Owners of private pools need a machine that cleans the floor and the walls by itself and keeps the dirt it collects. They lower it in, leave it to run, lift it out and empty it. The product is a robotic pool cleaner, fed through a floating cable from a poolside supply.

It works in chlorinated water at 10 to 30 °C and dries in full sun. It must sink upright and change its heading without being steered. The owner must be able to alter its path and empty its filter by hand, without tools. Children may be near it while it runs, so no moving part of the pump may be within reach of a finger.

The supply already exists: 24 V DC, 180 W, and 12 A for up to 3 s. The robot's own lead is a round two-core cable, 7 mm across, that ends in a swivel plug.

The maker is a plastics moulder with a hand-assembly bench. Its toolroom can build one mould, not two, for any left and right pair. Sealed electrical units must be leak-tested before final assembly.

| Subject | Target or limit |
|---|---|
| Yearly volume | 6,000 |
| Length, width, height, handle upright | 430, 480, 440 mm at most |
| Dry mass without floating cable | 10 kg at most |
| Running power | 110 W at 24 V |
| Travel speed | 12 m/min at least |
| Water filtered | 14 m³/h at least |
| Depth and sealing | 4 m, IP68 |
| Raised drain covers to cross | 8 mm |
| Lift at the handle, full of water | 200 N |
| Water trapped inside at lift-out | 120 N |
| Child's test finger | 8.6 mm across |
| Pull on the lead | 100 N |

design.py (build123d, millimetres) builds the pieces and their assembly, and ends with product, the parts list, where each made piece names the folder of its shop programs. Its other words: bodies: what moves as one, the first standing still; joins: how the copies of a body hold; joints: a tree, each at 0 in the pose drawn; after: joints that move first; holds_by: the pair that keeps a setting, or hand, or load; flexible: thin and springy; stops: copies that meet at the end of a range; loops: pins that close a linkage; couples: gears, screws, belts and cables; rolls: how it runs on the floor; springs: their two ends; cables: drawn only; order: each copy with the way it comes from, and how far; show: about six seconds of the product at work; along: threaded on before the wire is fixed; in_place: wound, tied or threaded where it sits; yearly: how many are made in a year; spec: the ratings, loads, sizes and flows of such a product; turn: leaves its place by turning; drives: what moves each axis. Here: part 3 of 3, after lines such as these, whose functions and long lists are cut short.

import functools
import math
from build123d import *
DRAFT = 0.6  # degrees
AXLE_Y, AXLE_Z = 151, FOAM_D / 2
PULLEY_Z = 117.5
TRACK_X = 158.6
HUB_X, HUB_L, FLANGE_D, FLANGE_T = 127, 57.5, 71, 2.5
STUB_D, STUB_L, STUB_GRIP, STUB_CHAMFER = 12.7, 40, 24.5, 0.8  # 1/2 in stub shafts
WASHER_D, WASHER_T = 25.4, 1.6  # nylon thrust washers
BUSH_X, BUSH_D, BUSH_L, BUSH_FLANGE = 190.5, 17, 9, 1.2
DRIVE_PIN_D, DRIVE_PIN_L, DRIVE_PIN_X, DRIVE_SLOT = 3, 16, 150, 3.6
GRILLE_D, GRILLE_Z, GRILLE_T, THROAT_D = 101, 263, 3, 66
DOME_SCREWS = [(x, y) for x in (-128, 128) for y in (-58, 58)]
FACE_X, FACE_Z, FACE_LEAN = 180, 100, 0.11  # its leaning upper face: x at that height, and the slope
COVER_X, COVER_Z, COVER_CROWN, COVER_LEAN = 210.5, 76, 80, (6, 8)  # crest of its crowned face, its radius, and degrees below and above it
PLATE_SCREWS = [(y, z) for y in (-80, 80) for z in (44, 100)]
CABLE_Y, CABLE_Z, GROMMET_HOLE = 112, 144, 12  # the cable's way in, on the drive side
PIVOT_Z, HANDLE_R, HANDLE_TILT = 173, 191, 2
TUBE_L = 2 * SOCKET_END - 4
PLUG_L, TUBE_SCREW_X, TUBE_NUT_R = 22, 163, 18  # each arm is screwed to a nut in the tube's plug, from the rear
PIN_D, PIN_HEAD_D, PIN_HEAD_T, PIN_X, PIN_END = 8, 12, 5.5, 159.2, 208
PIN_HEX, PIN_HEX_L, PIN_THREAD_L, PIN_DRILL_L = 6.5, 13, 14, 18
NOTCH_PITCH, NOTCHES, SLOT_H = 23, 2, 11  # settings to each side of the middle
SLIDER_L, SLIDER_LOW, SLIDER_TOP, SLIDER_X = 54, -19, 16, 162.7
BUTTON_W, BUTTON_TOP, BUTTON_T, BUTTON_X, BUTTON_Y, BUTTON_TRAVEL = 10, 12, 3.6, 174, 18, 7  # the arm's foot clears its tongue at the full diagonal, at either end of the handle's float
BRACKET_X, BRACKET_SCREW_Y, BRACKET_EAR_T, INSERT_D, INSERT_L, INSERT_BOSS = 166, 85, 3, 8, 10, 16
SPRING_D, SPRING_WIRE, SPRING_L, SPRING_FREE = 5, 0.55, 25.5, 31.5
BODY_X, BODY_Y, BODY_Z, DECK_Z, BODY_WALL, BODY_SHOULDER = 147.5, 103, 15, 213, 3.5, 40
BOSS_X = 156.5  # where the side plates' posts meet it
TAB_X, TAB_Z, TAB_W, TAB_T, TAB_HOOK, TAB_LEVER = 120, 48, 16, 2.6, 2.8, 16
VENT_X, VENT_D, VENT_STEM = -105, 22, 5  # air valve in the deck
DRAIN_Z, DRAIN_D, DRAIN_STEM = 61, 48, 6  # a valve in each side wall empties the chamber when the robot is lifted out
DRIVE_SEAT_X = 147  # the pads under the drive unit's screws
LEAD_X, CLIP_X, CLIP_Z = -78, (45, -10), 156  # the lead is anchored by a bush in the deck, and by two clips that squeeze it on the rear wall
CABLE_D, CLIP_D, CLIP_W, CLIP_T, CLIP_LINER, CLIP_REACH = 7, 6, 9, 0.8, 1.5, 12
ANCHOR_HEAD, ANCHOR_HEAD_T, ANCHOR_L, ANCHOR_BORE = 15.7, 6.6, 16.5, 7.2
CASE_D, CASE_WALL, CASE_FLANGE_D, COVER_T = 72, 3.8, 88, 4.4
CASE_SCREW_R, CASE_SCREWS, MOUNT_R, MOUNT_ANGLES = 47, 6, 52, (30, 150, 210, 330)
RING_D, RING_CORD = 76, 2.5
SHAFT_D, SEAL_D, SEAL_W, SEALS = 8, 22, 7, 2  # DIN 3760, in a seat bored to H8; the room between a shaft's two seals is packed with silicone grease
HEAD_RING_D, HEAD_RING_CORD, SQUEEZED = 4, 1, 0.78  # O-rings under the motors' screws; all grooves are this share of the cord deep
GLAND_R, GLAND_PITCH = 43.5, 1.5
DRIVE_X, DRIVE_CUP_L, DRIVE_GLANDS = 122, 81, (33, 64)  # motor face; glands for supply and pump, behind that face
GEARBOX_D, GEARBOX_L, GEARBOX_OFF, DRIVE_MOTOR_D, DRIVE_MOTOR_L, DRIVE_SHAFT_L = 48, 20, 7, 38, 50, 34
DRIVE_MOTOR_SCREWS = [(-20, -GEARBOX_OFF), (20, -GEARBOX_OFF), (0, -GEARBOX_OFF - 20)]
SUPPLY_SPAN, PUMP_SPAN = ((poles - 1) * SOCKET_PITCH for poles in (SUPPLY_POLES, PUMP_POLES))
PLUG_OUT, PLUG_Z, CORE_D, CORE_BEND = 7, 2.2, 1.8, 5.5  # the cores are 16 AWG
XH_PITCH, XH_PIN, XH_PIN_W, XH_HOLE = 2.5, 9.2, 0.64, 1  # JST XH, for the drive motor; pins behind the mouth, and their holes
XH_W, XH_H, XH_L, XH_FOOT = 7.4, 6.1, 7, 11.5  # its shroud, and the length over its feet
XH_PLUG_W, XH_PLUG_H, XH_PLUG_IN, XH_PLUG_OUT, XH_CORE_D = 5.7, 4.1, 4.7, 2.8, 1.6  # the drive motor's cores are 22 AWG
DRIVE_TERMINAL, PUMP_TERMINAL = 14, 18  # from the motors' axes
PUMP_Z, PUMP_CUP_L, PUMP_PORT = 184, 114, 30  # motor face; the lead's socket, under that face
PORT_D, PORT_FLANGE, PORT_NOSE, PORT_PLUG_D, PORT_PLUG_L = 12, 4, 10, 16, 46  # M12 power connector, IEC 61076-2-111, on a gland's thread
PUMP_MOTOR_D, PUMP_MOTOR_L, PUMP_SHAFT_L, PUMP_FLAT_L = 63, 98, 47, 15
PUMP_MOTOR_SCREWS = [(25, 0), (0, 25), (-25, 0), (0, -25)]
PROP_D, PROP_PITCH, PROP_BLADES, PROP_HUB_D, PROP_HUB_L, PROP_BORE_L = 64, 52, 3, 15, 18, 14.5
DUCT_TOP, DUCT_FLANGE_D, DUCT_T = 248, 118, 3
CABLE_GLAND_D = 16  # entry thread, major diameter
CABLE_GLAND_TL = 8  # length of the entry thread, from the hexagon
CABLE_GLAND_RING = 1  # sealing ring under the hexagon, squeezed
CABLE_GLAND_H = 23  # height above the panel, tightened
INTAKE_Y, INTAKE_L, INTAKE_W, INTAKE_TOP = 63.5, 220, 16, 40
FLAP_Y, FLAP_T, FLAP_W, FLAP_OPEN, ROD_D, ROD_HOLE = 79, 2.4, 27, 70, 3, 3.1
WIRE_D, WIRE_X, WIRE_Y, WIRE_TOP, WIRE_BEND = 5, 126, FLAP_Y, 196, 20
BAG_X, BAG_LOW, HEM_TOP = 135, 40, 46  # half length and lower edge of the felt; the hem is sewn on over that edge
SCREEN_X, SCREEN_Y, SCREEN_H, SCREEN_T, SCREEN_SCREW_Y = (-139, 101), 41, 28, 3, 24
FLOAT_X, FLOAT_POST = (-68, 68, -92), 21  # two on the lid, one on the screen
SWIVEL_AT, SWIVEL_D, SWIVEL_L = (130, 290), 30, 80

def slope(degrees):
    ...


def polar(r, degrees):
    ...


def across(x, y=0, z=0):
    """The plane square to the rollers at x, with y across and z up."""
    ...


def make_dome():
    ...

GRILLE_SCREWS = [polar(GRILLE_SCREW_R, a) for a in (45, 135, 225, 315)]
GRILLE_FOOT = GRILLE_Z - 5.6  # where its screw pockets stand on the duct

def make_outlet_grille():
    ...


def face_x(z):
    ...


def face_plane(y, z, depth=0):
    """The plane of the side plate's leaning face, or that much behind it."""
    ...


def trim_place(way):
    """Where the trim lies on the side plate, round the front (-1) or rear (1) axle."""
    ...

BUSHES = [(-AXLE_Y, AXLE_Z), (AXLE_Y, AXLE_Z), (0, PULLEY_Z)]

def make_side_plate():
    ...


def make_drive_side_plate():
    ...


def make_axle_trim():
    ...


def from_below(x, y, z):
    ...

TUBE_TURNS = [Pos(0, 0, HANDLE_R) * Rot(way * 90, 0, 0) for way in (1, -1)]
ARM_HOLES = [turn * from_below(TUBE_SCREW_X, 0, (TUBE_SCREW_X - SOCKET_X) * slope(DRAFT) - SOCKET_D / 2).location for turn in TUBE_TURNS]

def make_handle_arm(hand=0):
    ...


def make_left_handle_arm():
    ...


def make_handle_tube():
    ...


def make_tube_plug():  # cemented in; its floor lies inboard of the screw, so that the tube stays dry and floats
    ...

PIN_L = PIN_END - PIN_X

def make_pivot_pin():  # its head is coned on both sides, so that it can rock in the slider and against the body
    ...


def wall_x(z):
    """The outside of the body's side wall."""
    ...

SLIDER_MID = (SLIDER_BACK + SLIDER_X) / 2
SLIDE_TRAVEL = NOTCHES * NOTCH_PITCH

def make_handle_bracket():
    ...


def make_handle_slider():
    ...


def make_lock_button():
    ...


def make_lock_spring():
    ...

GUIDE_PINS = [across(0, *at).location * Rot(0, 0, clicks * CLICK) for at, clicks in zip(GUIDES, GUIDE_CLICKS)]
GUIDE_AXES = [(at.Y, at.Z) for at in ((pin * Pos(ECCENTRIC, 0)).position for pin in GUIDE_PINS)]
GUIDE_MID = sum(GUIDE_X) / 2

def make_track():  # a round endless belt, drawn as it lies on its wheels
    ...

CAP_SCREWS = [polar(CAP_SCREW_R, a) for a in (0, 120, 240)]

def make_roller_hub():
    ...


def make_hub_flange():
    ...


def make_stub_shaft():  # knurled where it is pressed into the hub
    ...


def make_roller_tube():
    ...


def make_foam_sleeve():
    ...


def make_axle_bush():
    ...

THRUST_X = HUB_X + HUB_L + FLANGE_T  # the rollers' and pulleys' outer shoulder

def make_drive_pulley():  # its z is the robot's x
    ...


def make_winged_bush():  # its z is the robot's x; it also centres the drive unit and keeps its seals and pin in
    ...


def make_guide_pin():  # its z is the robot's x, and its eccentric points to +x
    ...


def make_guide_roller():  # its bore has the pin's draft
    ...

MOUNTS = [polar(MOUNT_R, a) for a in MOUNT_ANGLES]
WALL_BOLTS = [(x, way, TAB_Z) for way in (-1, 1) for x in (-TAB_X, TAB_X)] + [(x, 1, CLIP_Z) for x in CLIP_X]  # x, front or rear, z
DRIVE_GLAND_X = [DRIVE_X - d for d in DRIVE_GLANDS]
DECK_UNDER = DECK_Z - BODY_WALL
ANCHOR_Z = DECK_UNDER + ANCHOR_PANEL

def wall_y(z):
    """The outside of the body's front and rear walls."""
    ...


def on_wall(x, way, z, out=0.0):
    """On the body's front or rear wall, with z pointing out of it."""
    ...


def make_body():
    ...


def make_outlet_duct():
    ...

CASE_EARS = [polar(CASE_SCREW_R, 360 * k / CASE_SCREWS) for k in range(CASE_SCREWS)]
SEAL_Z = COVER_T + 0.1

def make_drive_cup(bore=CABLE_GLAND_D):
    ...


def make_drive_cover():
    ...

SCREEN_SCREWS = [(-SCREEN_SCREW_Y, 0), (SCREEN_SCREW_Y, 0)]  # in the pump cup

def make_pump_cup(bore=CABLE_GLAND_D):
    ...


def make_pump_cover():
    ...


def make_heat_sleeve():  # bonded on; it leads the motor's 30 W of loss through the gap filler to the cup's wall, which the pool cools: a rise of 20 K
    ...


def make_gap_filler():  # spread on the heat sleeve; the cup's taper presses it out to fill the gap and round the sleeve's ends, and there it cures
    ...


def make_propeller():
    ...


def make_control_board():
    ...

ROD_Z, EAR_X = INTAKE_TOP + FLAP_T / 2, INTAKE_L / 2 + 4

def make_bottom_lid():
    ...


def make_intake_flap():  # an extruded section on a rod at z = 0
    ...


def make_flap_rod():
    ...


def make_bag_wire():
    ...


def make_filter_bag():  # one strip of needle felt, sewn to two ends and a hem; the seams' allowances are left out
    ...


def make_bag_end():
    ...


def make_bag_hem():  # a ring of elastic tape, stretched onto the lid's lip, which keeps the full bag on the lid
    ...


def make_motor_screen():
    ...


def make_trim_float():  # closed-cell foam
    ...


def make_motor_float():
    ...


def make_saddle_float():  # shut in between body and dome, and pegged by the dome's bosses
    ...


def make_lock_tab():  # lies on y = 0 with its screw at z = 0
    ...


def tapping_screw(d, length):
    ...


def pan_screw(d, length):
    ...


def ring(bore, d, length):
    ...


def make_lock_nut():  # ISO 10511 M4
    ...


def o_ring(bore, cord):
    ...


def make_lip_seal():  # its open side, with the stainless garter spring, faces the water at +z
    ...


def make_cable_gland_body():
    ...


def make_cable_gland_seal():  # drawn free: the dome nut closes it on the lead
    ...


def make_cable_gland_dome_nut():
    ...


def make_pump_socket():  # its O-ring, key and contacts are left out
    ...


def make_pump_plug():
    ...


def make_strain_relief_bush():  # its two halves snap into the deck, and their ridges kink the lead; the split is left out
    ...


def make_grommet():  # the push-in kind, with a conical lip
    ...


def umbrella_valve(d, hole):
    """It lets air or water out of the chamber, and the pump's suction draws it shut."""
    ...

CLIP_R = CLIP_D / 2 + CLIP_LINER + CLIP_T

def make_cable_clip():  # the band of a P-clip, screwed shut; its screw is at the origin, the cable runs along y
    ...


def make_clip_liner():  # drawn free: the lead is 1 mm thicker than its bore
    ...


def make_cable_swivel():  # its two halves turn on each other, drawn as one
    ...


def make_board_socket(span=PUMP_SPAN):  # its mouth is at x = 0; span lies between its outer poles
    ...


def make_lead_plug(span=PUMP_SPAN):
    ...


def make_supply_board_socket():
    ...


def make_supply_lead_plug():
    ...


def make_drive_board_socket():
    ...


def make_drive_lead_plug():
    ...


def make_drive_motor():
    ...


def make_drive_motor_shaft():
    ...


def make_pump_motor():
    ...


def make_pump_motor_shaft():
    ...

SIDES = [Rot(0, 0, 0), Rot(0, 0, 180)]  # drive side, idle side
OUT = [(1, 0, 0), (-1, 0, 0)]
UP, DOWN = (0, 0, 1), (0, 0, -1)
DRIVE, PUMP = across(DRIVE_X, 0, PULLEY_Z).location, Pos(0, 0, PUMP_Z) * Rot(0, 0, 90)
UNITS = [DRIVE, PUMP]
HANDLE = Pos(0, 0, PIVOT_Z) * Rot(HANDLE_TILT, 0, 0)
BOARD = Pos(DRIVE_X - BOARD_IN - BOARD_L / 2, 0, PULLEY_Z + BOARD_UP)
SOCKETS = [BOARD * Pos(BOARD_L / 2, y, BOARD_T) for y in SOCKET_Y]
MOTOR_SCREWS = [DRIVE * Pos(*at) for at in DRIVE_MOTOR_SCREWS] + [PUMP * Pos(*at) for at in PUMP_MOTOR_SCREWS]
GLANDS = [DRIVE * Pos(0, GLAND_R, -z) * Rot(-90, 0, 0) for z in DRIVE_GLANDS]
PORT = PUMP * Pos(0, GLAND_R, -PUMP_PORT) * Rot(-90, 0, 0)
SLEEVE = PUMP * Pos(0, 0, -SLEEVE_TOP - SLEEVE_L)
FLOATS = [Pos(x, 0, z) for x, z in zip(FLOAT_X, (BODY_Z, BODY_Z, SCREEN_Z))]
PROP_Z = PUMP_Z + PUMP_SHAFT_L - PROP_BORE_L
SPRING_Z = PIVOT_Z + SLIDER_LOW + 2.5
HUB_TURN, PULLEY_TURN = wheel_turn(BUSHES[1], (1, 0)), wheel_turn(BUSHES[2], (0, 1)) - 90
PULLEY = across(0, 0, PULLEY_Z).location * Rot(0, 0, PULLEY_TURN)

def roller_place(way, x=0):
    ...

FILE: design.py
HUBS = [side * roller_place(way, HUB_X) for side, way in ((SIDES[0], -1), (SIDES[1], 1), (SIDES[0], 1), (SIDES[1], -1))]  # front pair, rear pair


def from_inside(y, z):
    """A screw's head on the inside of the body's side wall."""
    return across(wall_x(z) - BODY_WALL - 0.03, y, z).location * Rot(180, 0, 0)


if __name__ == "__main__":
    trim, plug, pivot_pin, bracket, slider = make_axle_trim(), make_tube_plug(), make_pivot_pin(), make_handle_bracket(), make_handle_slider()
    button, spring, track, hub, flange, stub = make_lock_button(), make_lock_spring(), make_track(), make_roller_hub(), make_hub_flange(), make_stub_shaft()
    tube, foam, bush, pulley, winged, guide = make_roller_tube(), make_foam_sleeve(), make_axle_bush(), make_drive_pulley(), make_winged_bush(), make_guide_roller()
    flap, rod, wire, block, tab, nut = make_intake_flap(), make_flap_rod(), make_bag_wire(), make_trim_float(), make_lock_tab(), make_lock_nut()
    case_ring, head_ring, drain, clip = o_ring(RING_D, RING_CORD), o_ring(HEAD_RING_D, HEAD_RING_CORD), umbrella_valve(DRAIN_D, DRAIN_STEM), make_cable_clip()
    seal, liner, bag_end = make_lip_seal(), make_clip_liner(), make_bag_end()
    gland, gland_seal, gland_nut = make_cable_gland_body(), make_cable_gland_seal(), make_cable_gland_dome_nut()
    thrust_washer, float_washer = ring(STUB_D + 0.2, WASHER_D, WASHER_T), ring(5.3, 15, 1.2)
    insert, guide_pin = ring(5, INSERT_D, -INSERT_L), make_guide_pin()
    flange_screw, case_screw, body_screw, plate_screw = tapping_screw(2.9, 9.5), tapping_screw(3.5, 13), tapping_screw(4.2, 16), tapping_screw(4.8, 38)
    short_screw, pump_screw = tapping_screw(4.2, 13), tapping_screw(4.2, 40)
    motor_screw, bolt, handle_screw, bracket_screw = pan_screw(4, 10), pan_screw(4, 12), pan_screw(4, 16), pan_screw(5, 12)

    assembly = Compound(children=[
        make_body(),  # Body-1
        make_dome(),  # Dome-1
        make_saddle_float(),  # Saddle float-1
        make_outlet_grille(),  # Outlet grille-1
        make_outlet_duct(),  # Outlet duct-1
        SIDES[0] * make_drive_side_plate(),  # Drive side plate-1
        SIDES[1] * make_side_plate(),  # Side plate-1
        *[side * trim_place(way) * trim for side in SIDES for way in (-1, 1)],  # Axle trim
        *[side * across(BUSH_X, *at).location * bush for side in SIDES for at in BUSHES],  # Axle bush
        *[side * across(THRUST_X + 0.35, *at).location * thrust_washer for side in SIDES for at in BUSHES],  # Thrust washer
        *[side * from_inside(*at) * plate_screw for side in SIDES for at in PLATE_SCREWS],  # Plate screw

        *[roller_place(way) * tube for way in (-1, 1)],  # Roller tube
        *[roller_place(way) * foam for way in (-1, 1)],  # Foam sleeve
        *[place * hub for place in HUBS],  # Roller hub
        *[place * Pos(0, 0, HUB_L) * flange for place in HUBS],  # Hub flange
        *[place * Pos(0, 0, HUB_L - STUB_GRIP) * stub for place in HUBS],  # Stub shaft
        *[place * Pos(*at, HUB_L + FLANGE_T) * flange_screw for place in HUBS for at in CAP_SCREWS],  # Flange screw
        *[side * across(TRACK_X).location * track for side in SIDES],  # Track
        *[side * PULLEY * pulley for side in SIDES],  # Drive pulley
        *[side * across(0, 0, PULLEY_Z).location * winged for side in SIDES],  # Winged bush
        *[side * place * guide_pin for side in SIDES for place in GUIDE_PINS],  # Guide pin
        *[side * across(GUIDE_MID, *at).location * guide for side in SIDES for at in GUIDE_AXES],  # Guide roller

        DRIVE * make_drive_motor(),  # Drive motor-1
        DRIVE * Rot(0, 0, PULLEY_TURN) * make_drive_motor_shaft(),  # Drive motor shaft-1
        PULLEY * across(-DRIVE_PIN_L / 2, 0, DRIVE_PIN_X).location * ring(0, DRIVE_PIN_D, DRIVE_PIN_L),  # Drive pin-1
        DRIVE * make_drive_cover(),  # Drive cover-1
        DRIVE * make_drive_cup(),  # Drive cup-1
        BOARD * make_control_board(),  # Control board-1

        SOCKETS[0] * make_drive_board_socket(),  # Drive board socket-1
        SOCKETS[0] * make_drive_lead_plug(),  # Drive lead plug-1
        SOCKETS[1] * make_supply_board_socket(),  # Supply board socket-1
        SOCKETS[1] * make_supply_lead_plug(),  # Supply lead plug-1
        SOCKETS[2] * make_board_socket(),  # Board socket-1
        SOCKETS[2] * make_lead_plug(),  # Lead plug-1
        PUMP * make_pump_motor(),  # Pump motor-1
        PUMP * make_pump_motor_shaft(),  # Pump motor shaft-1
        SLEEVE * make_heat_sleeve(),  # Heat sleeve-1
        SLEEVE * make_gap_filler(),  # Gap filler-1
        PUMP * make_pump_cover(),  # Pump cover-1
        PUMP * make_pump_cup(),  # Pump cup-1
        Pos(0, 0, PROP_Z) * Rot(0, 0, 90) * make_propeller(),  # Propeller-1
        Pos(0, 0, PROP_Z + PROP_HUB_L) * bolt,  # Propeller screw-1
        *[unit * Pos(0, 0, SQUEEZED * RING_CORD / 2) * case_ring for unit in UNITS],  # Case O-ring
        *[unit * Pos(0, 0, SEAL_Z + k * SEAL_W) * seal for unit in UNITS for k in range(SEALS)],  # Lip seal
        *[place * Pos(0, 0, COVER_T - SQUEEZED * HEAD_RING_CORD / 2) * head_ring for place in MOTOR_SCREWS],  # Screw O-ring
        *[place * Pos(0, 0, COVER_T) * motor_screw for place in MOTOR_SCREWS],  # Motor screw
        *[unit * Pos(*at, COVER_T) * case_screw for unit in UNITS for at in CASE_EARS],  # Case screw
        *[place * gland for place in GLANDS],  # Cable gland body
        *[place * gland_seal for place in GLANDS],  # Cable gland seal
        *[place * gland_nut for place in GLANDS],  # Cable gland dome nut
        PORT * make_pump_socket(),  # Pump socket-1
        PORT * Pos(0, 0, PORT_FLANGE + PORT_NOSE) * make_pump_plug(),  # Pump plug-1
        *[across(DRIVE_SEAT_X, y, PULLEY_Z + z).location * body_screw for y, z in MOUNTS],  # Drive screw
        *[PUMP * from_below(*at, 0).location * pump_screw for at in MOUNTS],  # Pump screw
        *[Pos(*at, DECK_UNDER) * Rot(180, 0, 0) * body_screw for at in DOME_SCREWS],  # Dome screw
        *[Pos(*at, GRILLE_FOOT + 2.4) * case_screw for at in GRILLE_SCREWS],  # Grille screw
        Pos(VENT_X, 0, DECK_Z) * umbrella_valve(VENT_D, VENT_STEM),  # Air valve-1
        *[side * across(wall_x(DRAIN_Z), 0, DRAIN_Z).location * Rot(-DRAFT, 0, 0) * drain for side in SIDES],  # Drain valve
        face_plane(CABLE_Y, CABLE_Z).location * make_grommet(),  # Grommet-1
        Pos(LEAD_X, 0, ANCHOR_Z) * make_strain_relief_bush(),  # Strain relief bush-1
        *[on_wall(*at) * Rot(0, 0, 90) * clip for at in WALL_BOLTS[4:]],  # Cable clip
        *[on_wall(*at) * Rot(0, 0, 90) * liner for at in WALL_BOLTS[4:]],  # Clip liner
        across(*SWIVEL_AT, SWIVEL_D / 2).location * make_cable_swivel(),  # Cable swivel-1

        make_motor_screen(),  # Motor screen-1
        *[PUMP * Pos(*at, -PUMP_CUP_L - SCREEN_T) * Rot(180, 0, 0) * short_screw for at in SCREEN_SCREWS],  # Screen screw
        make_bottom_lid(),  # Bottom lid-1
        *[side * Pos(0, FLAP_Y, ROD_Z) * flap for side in SIDES],  # Intake flap
        *[side * Pos(0, FLAP_Y, ROD_Z) * rod for side in SIDES],  # Flap rod
        *[Pos(0, y, 0) * wire for y in (-WIRE_Y, WIRE_Y)],  # Bag wire
        make_filter_bag(),  # Filter bag-1
        *[side * across(BAG_X).location * bag_end for side in SIDES],  # Bag end
        make_bag_hem(),  # Bag hem-1
        *[place * block for place in FLOATS[:2]],  # Trim float
        FLOATS[2] * make_motor_float(),  # Motor float-1
        *[place * Pos(0, 0, FLOAT_POST) * float_washer for place in FLOATS],  # Float washer
        *[place * Pos(0, 0, FLOAT_POST + 1.2) * short_screw for place in FLOATS],  # Float screw
        *[on_wall(*at) * Rot(90, 0, 0) * tab for at in WALL_BOLTS[:4]],  # Lock tab
        *[on_wall(*at, out) * bolt for at, out in zip(WALL_BOLTS, [TAB_T] * 4 + [2 * CLIP_T] * 2)],  # Wall screw
        *[on_wall(*at, -BODY_WALL) * Rot(180, 0, 0) * nut for at in WALL_BOLTS],  # Lock nut

        *[side * Pos(0, 0, PIVOT_Z) * bracket for side in SIDES],  # Handle bracket
        *[side * across(BOSS_X - 0.1, y, PIVOT_Z).location * insert for side in SIDES for y in (-BRACKET_SCREW_Y, BRACKET_SCREW_Y)],  # Insert
        *[side * across(BOSS_X + BRACKET_EAR_T, y, PIVOT_Z).location * bracket_screw for side in SIDES for y in (-BRACKET_SCREW_Y, BRACKET_SCREW_Y)],  # Bracket screw
        *[side * Pos(0, 0, PIVOT_Z) * slider for side in SIDES],  # Handle slider
        *[side * Pos(0, -BUTTON_Y, PIVOT_Z) * button for side in SIDES],  # Lock button
        *[side * Pos(SLIDER_MID, -BUTTON_Y, SPRING_Z) * spring for side in SIDES],  # Lock spring
        *[HANDLE * side * across(PIN_X).location * pivot_pin for side in SIDES],  # Pivot pin
        HANDLE * SIDES[0] * make_handle_arm(),  # Handle arm-1
        HANDLE * SIDES[1] * make_left_handle_arm(),  # Left handle arm-1
        *[HANDLE * side * across(PIN_END + 3).location * handle_screw for side in SIDES],  # Pivot screw
        HANDLE * Pos(0, 0, HANDLE_R) * make_handle_tube(),  # Handle tube-1
        *[HANDLE * side * turn * across(TUBE_L / 2).location * plug for side, turn in zip(SIDES, TUBE_TURNS)],  # Tube plug
        *[HANDLE * side * place * handle_screw for side, place in zip(SIDES, ARM_HOLES)],  # Tube screw
        *[HANDLE * side * turn * Pos(TUBE_SCREW_X, 0, -TUBE_NUT_R) * nut for side, turn in zip(SIDES, TUBE_TURNS)],  # Tube nut
    ])


# ---------------------------------------------------------------- product

def copies(name, *numbers):
    return [f"{name}-{n}" for n in numbers]


def put(name, numbers, way, travel):
    return {"put": copies(name, *numbers), "from": list(way), "travel": travel}


def made(name, material, finish, **more):
    return {name: {"folder": name.lower().replace(" ", "_"), "material": material, "finish": finish, **more}}


def stainless(name):
    return {"bought": name, "material": "stainless steel 316", "finish": "stainless steel"}


def tapped(d, pitch, places, z0, z1):
    return [{"male": False, "d": d, "pitch": pitch, "from": [*at, z0], "to": [*at, z1]} for at in places]


def gland_threads(depths):
    return [{"male": False, "d": CABLE_GLAND_D, "pitch": GLAND_PITCH, "from": [0, GLAND_R, -z], "to": [0, CASE_D / 2, -z]} for z in depths]


def roller_steps(k):
    steps = [{"put": [f"Roller tube-{k}"]}, put("Foam sleeve", [k], OUT[0], 280)]
    for n, out in zip((2 * k - 1, 2 * k), OUT):
        steps += [put("Roller hub", [n], out, 30), put("Stub shaft", [n], out, 28)]
    return steps


def lock_steps(k):
    out, back, two = OUT[k - 1], OUT[2 - k], (2 * k - 1, 2 * k)
    return [put("Insert", two, out, 12),
            {"group": f"lock {k}", "steps": [{"put": [f"Handle slider-{k}"]}, put("Pivot pin", [k], back, 66), put("Lock spring", [k], UP, 36), put("Lock button", [k], UP, 30), put("Handle bracket", [k], out, 66)]},
            {"put": [f"@lock {k}"], "from": out, "travel": 20}, put("Bracket screw", two, out, 14)]


def wall_steps(n, *parts):
    way = WALL_BOLTS[n - 1][1]
    return [{"put": list(parts), "from": [0, way, 0], "travel": 10}, put("Wall screw", [n], (0, way, slope(DRAFT)), 14), put("Lock nut", [n], (0, -way, -slope(DRAFT)), 8)]


def plate_steps(k):
    out, back = OUT[k - 1], OUT[2 - k]
    return [{"put": [("Drive side plate-1", "Side plate-1")[k - 1]]}, put("Axle bush", range(3 * k - 2, 3 * k + 1), back, 45), put("Axle trim", (2 * k - 1, 2 * k), (out[0], 0, -slope(COVER_LEAN[0])), 8)]


def track_steps(k):
    out = OUT[k - 1]
    return [put("Track", [k], out, 50), put("Hub flange", (k, k + 2), out, 22), put("Flange screw", [3 * h + n for h in (k - 1, k + 1) for n in (1, 2, 3)], out, 12)]


def guide_steps(n, out):
    return [{"group": f"tensioner {n}", "steps": [{"put": [f"Guide pin-{n}"]}, put("Guide roller", [n], out, 48)]}, {"put": [f"@tensioner {n}"], "from": OUT[1], "travel": 60}]


def case_steps(name, out, screws, seals, ring_number, can, on_motor=()):
    back = [-v for v in out]
    return [{"put": [f"{name} motor-1", f"{name} motor shaft-1"]}, *on_motor, put(f"{name} cover", [1], out, 52), put("Screw O-ring", screws, out, 25), put("Motor screw", screws, out, 35),
            *[put("Lip seal", [n], out, 45) for n in seals], put("Case O-ring", [ring_number], back, 110),
            {"group": f"{name} can", "steps": [{"put": [f"{name} cup-1"]}, *can]}, {"put": [f"@{name} can"], "from": back, "travel": 110},
            put("Case screw", range(CASE_SCREWS * (ring_number - 1) + 1, CASE_SCREWS * ring_number + 1), out, 30)]


def put_gland(n, way):
    return {"put": [f"Cable gland {part}-{n}" for part in ("body", "seal", "dome nut")], "from": way, "travel": 10}


def roller_copies(k):
    pair = (2 * k - 1, 2 * k)
    return [f"Roller tube-{k}", f"Foam sleeve-{k}", *copies("Roller hub", *pair), *copies("Hub flange", *pair), *copies("Stub shaft", *pair), *copies("Flange screw", *range(6 * k - 5, 6 * k + 1))]


def hinge(name, moves, at, axis=(1, 0, 0), on="frame", **more):
    return {"name": name, "type": "hinge", "on": on, "moves": moves, "at": list(at), "axis": list(axis), **more}


def cable(d, finish, *points):
    return {"d": d, "finish": finish, "through": [["frame", list(at), list(way)] for at, way in points]}


def core(finish, *points):
    return cable(CORE_D, finish, *points)


def plug_end(k, pole):
    """Where the plus (1) or minus (-1) core enters the plug of the drive motor, supply or pump (0, 1, 2)."""
    out, span, z = ((XH_PLUG_OUT, XH_PITCH, XH_H / 2), (PLUG_OUT, SUPPLY_SPAN, PLUG_Z), (PLUG_OUT, PUMP_SPAN, PLUG_Z))[k]
    return (SOCKETS[k] * Pos(out, pole * span / 2, z)).position


def gland_core(k, pole):
    """From the supply's or the pump's gland, over the board and back into its plug."""
    start, end = GLAND_IN[k - 1] + (0, pole, 0), plug_end(k, pole)
    high, turn = end.Z + 2 * CORE_BEND, end.X + 2
    return core(POLES[pole], (start + (0, 0, 3), DOWN), (start, DOWN), ((start.X + 8, start.Y + (end.Y - start.Y) / 5, high), (1, (end.Y - start.Y) / 25, 0)), ((turn, end.Y, high), OUT[0]),
                ((turn + CORE_BEND, end.Y, end.Z + CORE_BEND), DOWN), ((turn, end.Y, end.Z), OUT[1]), (end, OUT[1]))


def drive_core(pole):
    """From its plug, along the gear motor, to a terminal at its back."""
    start, back, low = plug_end(0, pole), DRIVE_X - GEARBOX_L - DRIVE_MOTOR_L - 4, PULLEY_Z - GEARBOX_OFF
    side = (25 + pole, PULLEY_Z + 7 - 2 * pole)
    return cable(XH_CORE_D, POLES[pole], (start, OUT[0]), ((start.X + 9 - pole, (start.Y + side[0]) / 2, (start.Z + side[1]) / 2), (0, 1, -1)), ((start.X, *side), OUT[1]), ((back + 14, *side), OUT[1]),
                 *[((back - 0.5, 8, side[1]), (0, -1, 0))] * (pole < 0), ((back, pole * DRIVE_TERMINAL, low + 2), (0, -0.3, -1)))


def pump_core(pole):
    """From the socket, down beside the pump motor, to a terminal under it."""
    start, x, low = PORT_IN + (0, pole, 0), -PUMP_MOTOR_D / 2 - 1.7, PUMP_Z - PUMP_MOTOR_L - 4
    return core(POLES[pole], (start, (1, 0, -1)), ((x, pole, start.Z - 7), DOWN), ((x, pole, low + 6), DOWN), ((x + 8, pole * 2.5, low - 2), OUT[0]),
                *[((0, -6, low - 3), OUT[0])] * (pole < 0), ((-pole * PUMP_TERMINAL, 0, low), (1, 0, 0.3)))


POLES = {1: "red plastic", -1: "black plastic"}
BOARD_SOCKETS, LEAD_PLUGS = ["Drive board socket-1", "Supply board socket-1", "Board socket-1"], ["Drive lead plug-1", "Supply lead plug-1", "Lead plug-1"]
BOARD_STEPS = [{"group": "board", "steps": [{"put": ["Control board-1"]}, {"put": BOARD_SOCKETS, "from": UP, "travel": 6}, {"put": LEAD_PLUGS, "from": OUT[0], "travel": 10}]},
               {"put": ["@board"], "from": OUT[0], "travel": 80}]
BLUE, DARK_BLUE, WHITE, GREY = "#1465bd plastic", "#0f4a8f plastic", "#eeecec plastic", "#c9cdd1 plastic"
DRIVE_MOTOR = "spur gear motor 48 mm, brushed 24 V 20 W, 50:1, 99 rpm, 0.94 N m"
PUMP_MOTOR = "brushed DC motor 63 mm, 24 V 90 W, 2800 rpm, 0.2 N m, ball bearings, stainless shaft"
GLAND = "cable gland M16 x 1.5, cable 4.5 to 10 mm, nylon, IP68"
CLIP = f"P-clip {CLIP_D} mm, band {CLIP_W} wide, EPDM-lined stainless steel, M4"
HANDS = ("right", "left")
PIVOT_X = SLIDER_X - 1.5
HANDLE_SWING, HANDLE_DIAGONAL = 92, math.degrees(math.atan2(SLIDE_TRAVEL, 2 * PIVOT_X))
GUIDE_AT = [(side * Pos(GUIDE_MID, *at)).position for side in SIDES for at in GUIDE_AXES]
GLAND_IN, GLAND_OUT = ([(place * Pos(0, 0, z)).position for place in GLANDS] for z in (CABLE_GLAND_RING - CABLE_GLAND_TL, CABLE_GLAND_H))
PORT_IN, PORT_OUT = ((PORT * Pos(0, 0, z)).position for z in (CABLE_GLAND_RING - CABLE_GLAND_TL, PORT_FLANGE + 1 + PORT_PLUG_L))
ENTRY_THREAD = {"male": True, "d": CABLE_GLAND_D, "pitch": GLAND_PITCH, "from": [0, 0, 0], "to": [0, 0, CABLE_GLAND_RING - CABLE_GLAND_TL]}

product = {
    "name": "Robotic pool cleaner",
    "yearly": 6000,
    "pieces": {
        **made("Body", "ABS", DARK_BLUE), **made("Dome", "ASA", WHITE), **made("Outlet grille", "ASA", WHITE), **made("Outlet duct", "ABS", "dark grey plastic"),
        **made("Side plate", "ASA", BLUE), **made("Drive side plate", "ASA", BLUE), **made("Axle trim", "ASA", "white plastic"),
        **made("Axle bush", "PA6", "white plastic"), **made("Winged bush", "PA6", "white plastic"),
        **made("Roller tube", "PVC", DARK_BLUE), **made("Foam sleeve", "foam", "#2b76dc plastic"),  # open-celled PVA sponge, nine tenths pores, which soaks full
        **made("Roller hub", "acetal (POM)", BLUE), **made("Hub flange", "acetal (POM)", BLUE), **made("Stub shaft", "stainless steel 316", "stainless steel"),
        **made("Drive pulley", "acetal (POM)", "white plastic"), **made("Guide roller", "acetal (POM)", "white plastic"), **made("Guide pin", "PA6", "black plastic"),
        **made("Drive cover", "PBT-GF30", "black plastic"), **made("Drive cup", "PBT-GF30", "black plastic", threads=gland_threads(DRIVE_GLANDS)),
        **made("Pump cover", "PBT-GF30", "black plastic"), **made("Pump cup", "PBT-GF30", "black plastic", threads=gland_threads([PUMP_PORT])),
        **made("Heat sleeve", "aluminium 6063-T6", "aluminium"), **made("Control board", "FR4", "green"), **made("Propeller", "PA6-GF30", "black plastic"),
        **made("Motor screen", "PP", "white plastic"), **made("Bottom lid", "PP", GREY), **made("Intake flap", "rubber EPDM", "black rubber"),
        **made("Flap rod", "stainless steel 316", "stainless steel"), **made("Bag wire", "stainless steel 316", "stainless steel"),
        **made("Filter bag", "felt", "white felt"), **made("Bag end", "felt", "white felt"), **made("Lock tab", "acetal (POM)", "white plastic"),
        **made("Trim float", "foam", "#e8e2c8 plastic"), **made("Motor float", "foam", "#e8e2c8 plastic"), **made("Saddle float", "foam", "#e8e2c8 plastic"),
        **made("Handle bracket", "ASA", BLUE), **made("Handle slider", "acetal (POM)", DARK_BLUE), **made("Lock button", "acetal (POM)", "white plastic"),
        **made("Lock spring", "stainless steel 304", "stainless steel"),
        **made("Pivot pin", "stainless steel 316", "stainless steel", threads=tapped(4, 0.7, [(0, 0)], PIN_L, PIN_L - PIN_THREAD_L)),
        **made("Handle arm", "ASA", BLUE), **made("Left handle arm", "ASA", BLUE), **made("Handle tube", "PVC", WHITE), **made("Tube plug", "PVC", WHITE),
        "Track": {"bought": "endless polyurethane timing belt 360 L 100, aramid cords, 2.5 mm cross-grooved cover", "material": "TPU", "finish": "#124a86 rubber", "grams": 125, "flexible": True},
        "Bag hem": {"bought": "knitted elastic tape 35 x 2, chlorine-proof, sewn into a ring", "material": "fabric", "finish": "white fabric", "grams": 20},
        "Gap filler": {"bought": "two-part thermal gap filler, self-bonding silicone, 1.8 W/mK, 19 ml", "material": "silicone", "finish": "#e0c84a rubber", "grams": 50},
        "Drive motor": {"bought": DRIVE_MOTOR, "material": "steel", "finish": "zinc steel", "grams": 440, "threads": tapped(4, 0.7, DRIVE_MOTOR_SCREWS, 0, -8)},
        "Drive motor shaft": {"bought": DRIVE_MOTOR, "material": "stainless steel 316", "finish": "stainless steel", "grams": 19},
        "Pump motor": {"bought": PUMP_MOTOR, "material": "steel", "finish": "zinc steel", "grams": 1220, "threads": tapped(4, 0.7, PUMP_MOTOR_SCREWS, 0, -8)},
        "Pump motor shaft": {"bought": PUMP_MOTOR, "material": "stainless steel 316", "finish": "stainless steel", "grams": 33, "threads": tapped(4, 0.7, [(0, 0)], PUMP_SHAFT_L, PUMP_SHAFT_L - 11)},
        "Lip seal": {"bought": "rotary shaft seal 8 x 22 x 7, pressure type, FKM, stainless 316 spring, 5 bar", "material": "rubber FKM", "finish": "black rubber", "grams": 5.1},
        "Case O-ring": {"bought": f"ORING {RING_D}x{RING_CORD}", "material": "rubber EPDM", "finish": "black rubber"},
        "Screw O-ring": {"bought": f"ORING {HEAD_RING_D}x{HEAD_RING_CORD}", "material": "rubber EPDM", "finish": "black rubber"},
        "Cable gland body": {"bought": GLAND, "material": "pa6", "finish": "light grey", "grams": 3.3, "threads": [{**ENTRY_THREAD, "from": [0, 0, CABLE_GLAND_RING]}]},
        "Cable gland seal": {"bought": GLAND, "material": "rubber", "finish": "black", "grams": 1},
        "Cable gland dome nut": {"bought": GLAND, "material": "pa6", "finish": "light grey", "grams": 2.1},
        "Pump socket": {"bought": "M12 T-coded panel connector with pins, M16 x 1.5 with O-ring, stainless, 63 V 12 A, IP68", "material": "stainless steel 316", "finish": "stainless steel", "grams": 18,
                        "threads": [ENTRY_THREAD, {"male": True, "d": PORT_D, "pitch": 1, "from": [0, 0, PORT_FLANGE + PORT_NOSE], "to": [0, 0, PORT_FLANGE]}]},
        "Pump plug": {"bought": "M12 T-coded cordset, straight, stainless nut, 63 V 12 A, IP68", "material": "TPU", "finish": "black plastic", "grams": 16, "threads": tapped(PORT_D, 1, [(0, 0)], 1 - PORT_NOSE, 0)},
        "Board socket": {"bought": "Molex Micro-Fit+ header 215760, 2 poles, 13 A", "material": "PA6", "finish": "black plastic", "grams": 0.7},
        "Lead plug": {"bought": "Molex Micro-Fit+ plug 215759, 2 poles, 13 A, keyed, crimped", "material": "PA6", "finish": "black plastic", "grams": 0.5},
        "Supply board socket": {"bought": "Molex Micro-Fit+ header 215760, 3 poles, 13 A", "material": "PA6", "finish": "black plastic", "grams": 1},
        "Supply lead plug": {"bought": "Molex Micro-Fit+ plug 215759, 3 poles, 13 A, keyed, crimped", "material": "PA6", "finish": "black plastic", "grams": 0.7},
        "Drive board socket": {"bought": "JST XH header S2B-XH-A, 2 poles, 3 A", "material": "PA6", "finish": "white plastic", "grams": 0.3},
        "Drive lead plug": {"bought": "JST XH plug XHP-2, 2 poles, 3 A, keyed, crimped", "material": "PA6", "finish": "white plastic", "grams": 0.2},
        "Grommet": {"bought": "push-in grommet for a 12 mm hole, 8 mm bore, 3.5 mm panel", "material": "rubber EPDM", "finish": "black rubber", "grams": 1},
        "Strain relief bush": {"bought": "strain relief bushing, hole 12.7 x 11.4, round cord 7.2", "material": "PA6", "finish": "black plastic", "grams": 1.6},  # it holds 150 N
        "Air valve": {"bought": f"umbrella valve {VENT_D} mm, EPDM, for a {VENT_STEM} mm hole", "material": "rubber EPDM", "finish": "black rubber", "grams": 0.6},
        "Drain valve": {"bought": f"umbrella valve {DRAIN_D} mm, EPDM, for a {DRAIN_STEM} mm hole", "material": "rubber EPDM", "finish": "black rubber", "grams": 2.8},
        "Cable clip": {"bought": CLIP, "material": "stainless steel 316", "finish": "stainless steel", "grams": 3},
        "Clip liner": {"bought": CLIP, "material": "rubber EPDM", "finish": "black rubber", "grams": 0.5},
        "Cable swivel": {"bought": "swivel supply plug for the floating cable, 2 poles, 30 V 16 A, IP68", "material": "PP", "finish": GREY, "grams": 60},
        "Thrust washer": {"bought": "nylon thrust washer 12.9 x 25.4 x 1.6", "material": "PA6", "finish": "white plastic", "grams": 0.7},
        "Float washer": {"bought": "plastic washer M5, 5.3 x 15 x 1.2, wide, nylon", "material": "PA6", "finish": "white plastic", "grams": 0.2},
        "Drive pin": stainless(f"ISO2338 {DRIVE_PIN_D}x{DRIVE_PIN_L}"),
        "Insert": {"bought": "self-tapping brass bush Ensat 302, M5 inside, 8 x 1 outside, 10 long", "material": "brass C360", "finish": "brass", "grams": 2.3,
                   "threads": [{"male": True, "d": INSERT_D, "pitch": -1, "from": [0, 0, 0], "to": [0, 0, -INSERT_L]}, *tapped(5, 0.8, [(0, 0)], 0, -INSERT_L)]},
        **{name: stainless("ISO10511 M4") for name in ("Lock nut", "Tube nut")}, "Wall screw": stainless("ISO7045 M4x12"), "Tube screw": stainless("ISO7045 M4x16"),
        # The next four are bought with a nylon locking patch, which their names leave out
        "Motor screw": stainless("ISO7045 M4x10"), "Propeller screw": stainless("ISO7045 M4x12"), "Pivot screw": stainless("ISO7045 M4x16"), "Bracket screw": stainless("ISO7045 M5x12"),
        "Drive screw": stainless("TAPPING 4.2x16"), "Pump screw": stainless("TAPPING 4.2x40"), "Dome screw": stainless("TAPPING 4.2x16"),
        **{name: stainless("TAPPING 4.2x13") for name in ("Screen screw", "Float screw")},
        **{name: stainless("TAPPING 3.5x13") for name in ("Case screw", "Grille screw")},
        "Flange screw": stainless("TAPPING 2.9x9.5"), "Plate screw": stainless("TAPPING 4.8x38"),
    },
    "bodies": {
        "frame": ["Body-1"],
        "drive pulley": ["Drive pulley-1", "Drive motor shaft-1", "Drive pin-1"], "idler pulley": ["Drive pulley-2"],
        "front roller": roller_copies(1), "rear roller": roller_copies(2),
        **{f"guide roller {k}": [f"Guide roller-{k}"] for k in (1, 2, 3, 4)},
        "propeller": ["Propeller-1", "Pump motor shaft-1", "Propeller screw-1"],
        **{f"{hand} slider": [f"Handle slider-{k}"] for k, hand in enumerate(HANDS, 1)},
        **{f"{hand} button": [f"Lock button-{k}"] for k, hand in enumerate(HANDS, 1)},
        "handle": ["Handle tube-1", "Handle arm-1", "Left handle arm-1", *[c for name in ("Tube plug", "Tube screw", "Tube nut", "Pivot pin", "Pivot screw") for c in copies(name, 1, 2)]],
        "rear flap": ["Intake flap-1"], "front flap": ["Intake flap-2"],
    },
    "joins": [
        *[[f"{part}-{n}", plate, how] for part, each, how in (("Axle trim", 2, "glue"), ("Axle bush", 3, "press")) for k, plate in enumerate(("Drive side plate-1", "Side plate-1")) for n in range(each * k + 1, each * k + each + 1)],
        *[[f"Stub shaft-{n}", f"Roller hub-{n}", "press"] for n in (1, 2, 3, 4)],
        *[[f"Roller hub-{n}", f"Roller tube-{(n + 1) // 2}", "press"] for n in (1, 2, 3, 4)],
        *[[f"Lock tab-{n}", "Bottom lid-1", "snap"] for n in (1, 2, 3, 4)],
        *[join for n in (1, 2) for join in ([f"Tube plug-{n}", "Handle tube-1", "glue"], [f"Foam sleeve-{n}", f"Roller tube-{n}", "press"],
                                            [f"Bag wire-{n}", "Bottom lid-1", "press"], [f"Drain valve-{n}", "Body-1", "snap"], [f"Bag end-{n}", "Filter bag-1", "sew"], [f"Bag end-{n}", "Bag hem-1", "sew"])],
        ["Bag hem-1", "Filter bag-1", "sew"], ["Bag hem-1", "Bottom lid-1", "press"],
        *[join for socket, plug in zip(BOARD_SOCKETS, LEAD_PLUGS) for join in ([socket, "Control board-1", "solder"], [plug, socket, "snap"])],
        ["Strain relief bush-1", "Body-1", "snap"], ["Grommet-1", "Drive side plate-1", "snap"], ["Air valve-1", "Body-1", "snap"], ["Heat sleeve-1", "Pump motor-1", "glue"],
        ["Gap filler-1", "Heat sleeve-1", "glue"],
        ["Drive pin-1", "Drive motor shaft-1", "press"], *[[f"Lip seal-{n}", "Drive cover-1" if n <= SEALS else "Pump cover-1", "press"] for n in (1, 2, 3, 4)],
    ],
    "joints": [
        hinge("drive", "drive pulley", (TRACK_X, 0, PULLEY_Z)), hinge("idler", "idler pulley", (-TRACK_X, 0, PULLEY_Z)),
        hinge("front roller", "front roller", (0, -AXLE_Y, AXLE_Z)), hinge("rear roller", "rear roller", (0, AXLE_Y, AXLE_Z)),
        *[hinge(f"guide {k}", f"guide roller {k}", at) for k, at in enumerate(GUIDE_AT, 1)],
        hinge("propeller", "propeller", (0, 0, PROP_Z), UP),
        *[{"name": f"{hand} slide", "type": "slide", "on": "frame", "moves": f"{hand} slider", "at": [out[0] * SLIDER_MID, 0, PIVOT_Z], "axis": [0, 1, 0], "range": [-SLIDE_TRAVEL, SLIDE_TRAVEL],
           "after": {f"{h} lock": BUTTON_TRAVEL for h in HANDS}, "holds_by": [f"Lock button-{k}", f"Handle bracket-{k}"]} for k, (hand, out) in enumerate(zip(HANDS, OUT), 1)],
        *[{"name": f"{hand} lock", "type": "slide", "on": f"{hand} slider", "moves": f"{hand} button", "at": [out[0] * SLIDER_MID, -out[0] * BUTTON_Y, PIVOT_Z], "axis": list(DOWN), "range": [0, BUTTON_TRAVEL]}
          for hand, out in zip(HANDS, OUT)],
        # Both pins rock and slide in their sliders: two, three or four notches apart, these set the handle 8, 12 or 16 degrees across, either way.
        # Only that needs the buttons pressed; the handle swings freely, floats upright and in air falls to its stop.
        {"name": "handle", "type": "ball", "on": "right slider", "moves": "handle", "at": [PIVOT_X, 0, PIVOT_Z], "axis": [1, 0, 0], "holds_by": "load",
         "range": {"tilt": [-HANDLE_DIAGONAL, HANDLE_DIAGONAL], "lean": [0, 0], "turn": [-HANDLE_SWING - HANDLE_TILT, HANDLE_SWING - HANDLE_TILT]}, "after": {f"{h} lock": BUTTON_TRAVEL for h in HANDS}},
        hinge("rear flap", "rear flap", (0, FLAP_Y, ROD_Z), OUT[1], range=[0, FLAP_OPEN], holds_by="load"), hinge("front flap", "front flap", (0, -FLAP_Y, ROD_Z), OUT[0], range=[0, FLAP_OPEN], holds_by="load"),
    ],
    "loops": [{"between": ["handle", "left slider"], "type": "slot", "at": [-PIVOT_X, 0, PIVOT_Z], "axis": [0, 0, 1], "along": [1, 0, 0]}],
    "stops": [
        *[{"joint": f"{end} flap", "at": at, "between": [f"Intake flap-{k}", "Bottom lid-1"]} for k, end in enumerate(("rear", "front"), 1) for at in (0, FLAP_OPEN)],
        *[{"joint": "handle.turn", "at": way * HANDLE_SWING - HANDLE_TILT, "between": ["Handle arm-1", "Drive side plate-1"]} for way in (-1, 1)],
        *[{"joint": f"{hand} slide", "at": way * SLIDE_TRAVEL, "between": [f"Handle slider-{k}", f"Handle bracket-{k}"]} for k, hand in enumerate(HANDS, 1) for way in (-1, 1)],
        *[{"joint": f"{hand} lock", "at": at, "between": [f"Lock button-{k}", f"Handle {part}-{k}"]} for k, hand in enumerate(HANDS, 1) for at, part in ((0, "bracket"), (BUTTON_TRAVEL, "slider"))],
    ],
    "couples": [
        {"follows": "front roller", "drive": "drive", "between": ["Roller hub-1", "Drive pulley-1"], "belt": "Track-1"},
        {"follows": "rear roller", "drive": "drive", "between": ["Roller hub-3", "Drive pulley-1"], "belt": "Track-1"},
        {"follows": "idler", "drive": "front roller", "between": ["Drive pulley-2", "Roller hub-2"], "belt": "Track-2"},
        *[{"follows": f"guide {k}", "drive": joint, "between": [f"Guide roller-{k}", wheel], "belt": f"Track-{(k + 1) // 2}", "crossed": True}
          for k, (joint, wheel) in enumerate([("drive", "Drive pulley-1")] * 2 + [("rear roller", "Roller hub-4"), ("idler", "Drive pulley-2")], 1)],
    ],
    "springs": [{"copy": f"Lock spring-{k}", "from": [f"{hand} slider", [out[0] * SLIDER_MID, -out[0] * BUTTON_Y, SPRING_Z]], "to": [f"{hand} button", [out[0] * SLIDER_MID, -out[0] * BUTTON_Y, SPRING_Z + SPRING_L]]}
                for k, (hand, out) in enumerate(zip(HANDS, OUT), 1)],
    "rolls": {"along": [0, -1, 0], "wheels": [["front roller", "Foam sleeve-1"], ["rear roller", "Foam sleeve-2"]], "driven_by": "rear roller"},
    "drives": [{"joint": "drive", "by": ["Drive motor-1", "Drive motor shaft-1"], "rated": 0.94, "peak": 2.2, "speed": 99 * 6},
               {"joint": "propeller", "by": ["Pump motor-1", "Pump motor shaft-1"], "rated": 0.2, "peak": 0.5, "speed": 2800 * 6}],

    # Rails: 24 V DC, 4.6 A running and 11.6 A at both motors' peaks, from the poolside supply (180 W, 12 A for 3 s) through the floating cable, the 16 A swivel plug
    # and the blue lead (2 x 1.5 mm2) to J1 (13 A), a 12 A fuse and a surge clamp; 5 V, 10 mA, from U1 for the gate driver; 3.3 V, 10 mA, from U2 for the controller U3,
    # the tilt sensor U6 and the comparator U7.
    # Drive motor, 0.85 A: H-bridge U4, which limits at 2.2 A and senses a jam, through J3 (3 A) and two 22 AWG cores in the drive case.
    # Pump motor, 3.75 A: switch Q1 with its driver U5, which U7 chops at 9.4 A and R12 holds off during a reset, through J2 (13 A), the black lead and its 12 A plug on the pump case.
    # The controller stops a motor that has stood at its limit for a second, so that only a short circuit blows the fuse. There are no brakes or encoders;
    # the stop button is the supply's own, which takes the 24 V off both motors.
    "cables": [
        cable(CABLE_D, "#2a8fd8 rubber", ((SWIVEL_AT[0] + SWIVEL_L / 2 - 9, SWIVEL_AT[1], SWIVEL_D / 2), OUT[0]), ((SWIVEL_AT[0] + SWIVEL_L / 2 + 4, SWIVEL_AT[1], SWIVEL_D / 2), OUT[0]),
              ((200, 258, 30), (0, -1, 0.7)), ((201, 190, 112), (0, -1, 1)), ((202, 136, CABLE_Z), (0, -1, 0.1)), ((face_x(CABLE_Z) + 4, CABLE_Y, CABLE_Z + 0.45), (-1, 0, -FACE_LEAN)),
              ((face_x(CABLE_Z) - 8, CABLE_Y, CABLE_Z - 0.9), (-1, 0, -FACE_LEAN)),
              *[((x + end, wall_y(CLIP_Z - CLIP_REACH) + CLIP_R, CLIP_Z - CLIP_REACH), OUT[1]) for x in CLIP_X for end in (6, -6)],
              ((-52, 107, 178), (-0.5, 0, 1)), ((LEAD_X + 6, 80, 222), (-0.2, -1, 0.7)), ((LEAD_X, 26, 244), (0, -1, 0)), ((LEAD_X, 0, ANCHOR_Z + ANCHOR_HEAD_T), DOWN), ((LEAD_X, 0, ANCHOR_Z + ANCHOR_HEAD_T - ANCHOR_L), DOWN),
              # across the chamber, with slack to lift the drive unit out
              ((LEAD_X, -26, 177), (0, -1, 0)), ((LEAD_X + 32, -58, 181), (1, 0, 0.1)), ((DRIVE_GLAND_X[0] - 34, -58, 200), (1, 0, 0.1)), ((DRIVE_GLAND_X[0], -23, 205.7), (0, 1, 0)),
              (GLAND_OUT[0], DOWN), (GLAND_IN[0], DOWN)),
        cable(CABLE_D, "black rubber", (GLAND_IN[1], UP), (GLAND_OUT[1], UP), ((DRIVE_GLAND_X[1], 23, 205.7), (0, 1, 0)), ((24, 59, 198), (-1, 0, -0.1)), ((-30, 59, 187), (-1, 0, -0.3)),
              ((PORT_OUT.X, 52, 165), (-1, -0.2, -0.3)), ((PORT_OUT.X - 25, 25, 157), (0, -1, -0.1)), (PORT_OUT, OUT[0]), (PORT_OUT + (PORT_PLUG_L, 0, 0), OUT[0])),
        *[lead for pole in POLES for lead in (gland_core(1, pole), gland_core(2, pole), drive_core(pole), pump_core(pole))],
    ],
    "order": [
        {"put": ["Body-1"]}, put("Air valve", [1], UP, 10), put("Drain valve", [1], OUT[0], 10), put("Drain valve", [2], OUT[1], 10),
        *[step for n in (1, 2, 3, 4) for step in wall_steps(n, f"Lock tab-{n}")],
        *lock_steps(1), *lock_steps(2),
        # Each motor unit is built, sealed and leak-tested by itself; the plug joins them once both are in
        {"group": "drive unit", "steps": [*case_steps("Drive", OUT[0], (1, 2, 3), (1, 2), 1, [*BOARD_STEPS, put_gland(1, UP), put_gland(2, UP)]), put("Drive pin", [1], (0, *polar(1, PULLEY_TURN)), 16)]},
        {"put": ["@drive unit"], "path": [[-15, 0, 0], [0, 0, -175]]}, put("Winged bush", [1], OUT[0], 20), put("Drive screw", (1, 2, 3, 4), OUT[0], 28),
        {"group": "pump unit", "steps": [*case_steps("Pump", UP, (4, 5, 6, 7), (3, 4), 2, [put("Pump socket", [1], OUT[1], 10)], [put("Heat sleeve", [1], UP, 145), {"put": ["Gap filler-1"], "in_place": "poured"}]),
                                         put("Propeller", [1], UP, 16), put("Propeller screw", [1], UP, 14)]},
        {"put": ["@pump unit"], "path": [[0, 0, -12], [-5.5, 0, 0], [0, 0, -218]]}, put("Outlet duct", [1], UP, 32), put("Pump screw", (1, 2, 3, 4), DOWN, 44), put("Pump plug", [1], OUT[1], 12),
        put("Strain relief bush", [1], UP, 12), *[step for n in (1, 2) for step in wall_steps(n + 4, f"Cable clip-{n}", f"Clip liner-{n}")],
        put("Saddle float", [1], UP, 70), put("Dome", [1], UP, 180), put("Dome screw", (1, 2, 3, 4), DOWN, 18), put("Outlet grille", [1], UP, 18), put("Grille screw", (1, 2, 3, 4), UP, 18),
        {"group": "front roller", "steps": roller_steps(1)}, {"group": "rear roller", "steps": roller_steps(2)},
        {"group": "running gear", "steps": [{"put": ["@front roller", "@rear roller"]}, *track_steps(1)]},
        # The drive side plate lies flat as a nest: washers, rollers and wheels are stood in its bushes and seats, and the body is lowered between the rollers.
        # The idle side is stacked on top. Both tracks stay slack until the side plates are screwed on
        {"group": "side 1", "steps": [*plate_steps(1), put("Grommet", [1], (1, 0, FACE_LEAN), 10), put("Thrust washer", (1, 2, 3), OUT[1], 45), {"put": ["@running gear"], "from": OUT[1], "travel": 60},
                                      put("Drive pulley", [1], OUT[1], 60), *guide_steps(1, OUT[0]), *guide_steps(2, OUT[0])]},
        {"put": ["@side 1"], "from": OUT[0], "travel": 415}, put("Plate screw", (1, 2, 3, 4), OUT[1], 40),
        *track_steps(2), put("Winged bush", [2], OUT[1], 50), put("Drive pulley", [2], OUT[1], 45), *guide_steps(3, OUT[1]), *guide_steps(4, OUT[1]), put("Thrust washer", (4, 5, 6), OUT[1], 20),
        {"group": "side 2", "steps": plate_steps(2)}, {"put": ["@side 2"], "from": OUT[1], "travel": 64}, put("Plate screw", (5, 6, 7, 8), OUT[0], 40),
        {"group": "screen", "steps": [{"put": ["Motor screen-1"]}, put("Motor float", [1], UP, 32), put("Float washer", [3], UP, 50), put("Float screw", [3], UP, 62)]},
        {"put": ["@screen"], "from": DOWN, "travel": 140}, put("Screen screw", (1, 2), DOWN, 15),
        {"group": "bag", "steps": [{"put": ["Filter bag-1"]}, put("Bag end", [1], OUT[0], 10), put("Bag end", [2], OUT[1], 10), put("Bag hem", [1], DOWN, 10)]},
        {"group": "lid", "steps": [{"put": ["Bottom lid-1"]}, put("Intake flap", (1, 2), UP, 12), put("Flap rod", (1, 2), OUT[0], 250), put("Trim float", (1, 2), UP, 32), put("Float washer", (1, 2), UP, 24),
                                   put("Float screw", (1, 2), UP, 36), put("Bag wire", (1, 2), UP, 24), {"put": ["@bag"], "from": UP, "travel": 190}]},
        {"put": ["@lid"], "from": DOWN, "travel": 200},
        {"group": "float tube", "steps": [{"put": ["Handle tube-1"]}, *[put(name, [k], out, 24) for k, out in enumerate(OUT, 1) for name in ("Tube plug", "Tube nut")]]},
        put("Handle arm", [1], OUT[0], 34), put("Pivot screw", [1], OUT[0], 18), {"put": ["@float tube"], "from": OUT[1], "travel": 30}, put("Left handle arm", [1], OUT[1], 34), put("Pivot screw", [2], OUT[1], 18),
        put("Tube screw", (1, 2), (0, 1, slope(HANDLE_TILT)), 20), put("Cable swivel", [1], UP, 20),
    ],
    "show": [
        {"move": {"right lock": BUTTON_TRAVEL, "left lock": BUTTON_TRAVEL}, "seconds": 0.2},
        {"move": {"right slide": NOTCH_PITCH, "left slide": -NOTCH_PITCH}, "seconds": 0.5},
        {"move": {"right lock": 0, "left lock": 0}, "seconds": 0.2},
        {"move": {"propeller": 720, "rear flap": 65, "front flap": 65}, "seconds": 0.6},
        {"move": {"drive": 1188, "propeller": 3600, "handle.turn": -45}, "seconds": 2, "steady": True},
        {"move": {"drive": 0, "propeller": 6480, "handle.turn": 45}, "seconds": 2, "steady": True},
        {"move": {"propeller": 7200, "handle.turn": 0, "rear flap": 0, "front flap": 0}, "seconds": 0.6},
    ],
    "spec": {
        "grams": 9000,
        "volts": 24, "watts": 110, "ip": 68,
        "loads": [{"on": "Handle tube-1", "newtons": 200, "way": list(UP), "at": [0, 0, PIVOT_Z + HANDLE_R]},  # lifted out full of water,
                  {"on": "Bottom lid-1", "newtons": 120, "way": list(DOWN), "at": [0, 0, BODY_Z]}],  # which stands on the lid until it has drained
        "flows": [{"of": "water", "bar": 0.05, "in": [0, way * INTAKE_Y, BODY_Z], "out": [THROAT_D / 4, 0, DUCT_TOP - 3], "open": {"rear flap": FLAP_OPEN, "front flap": FLAP_OPEN}, "bore": 5} for way in (-1, 1)],
    },
}
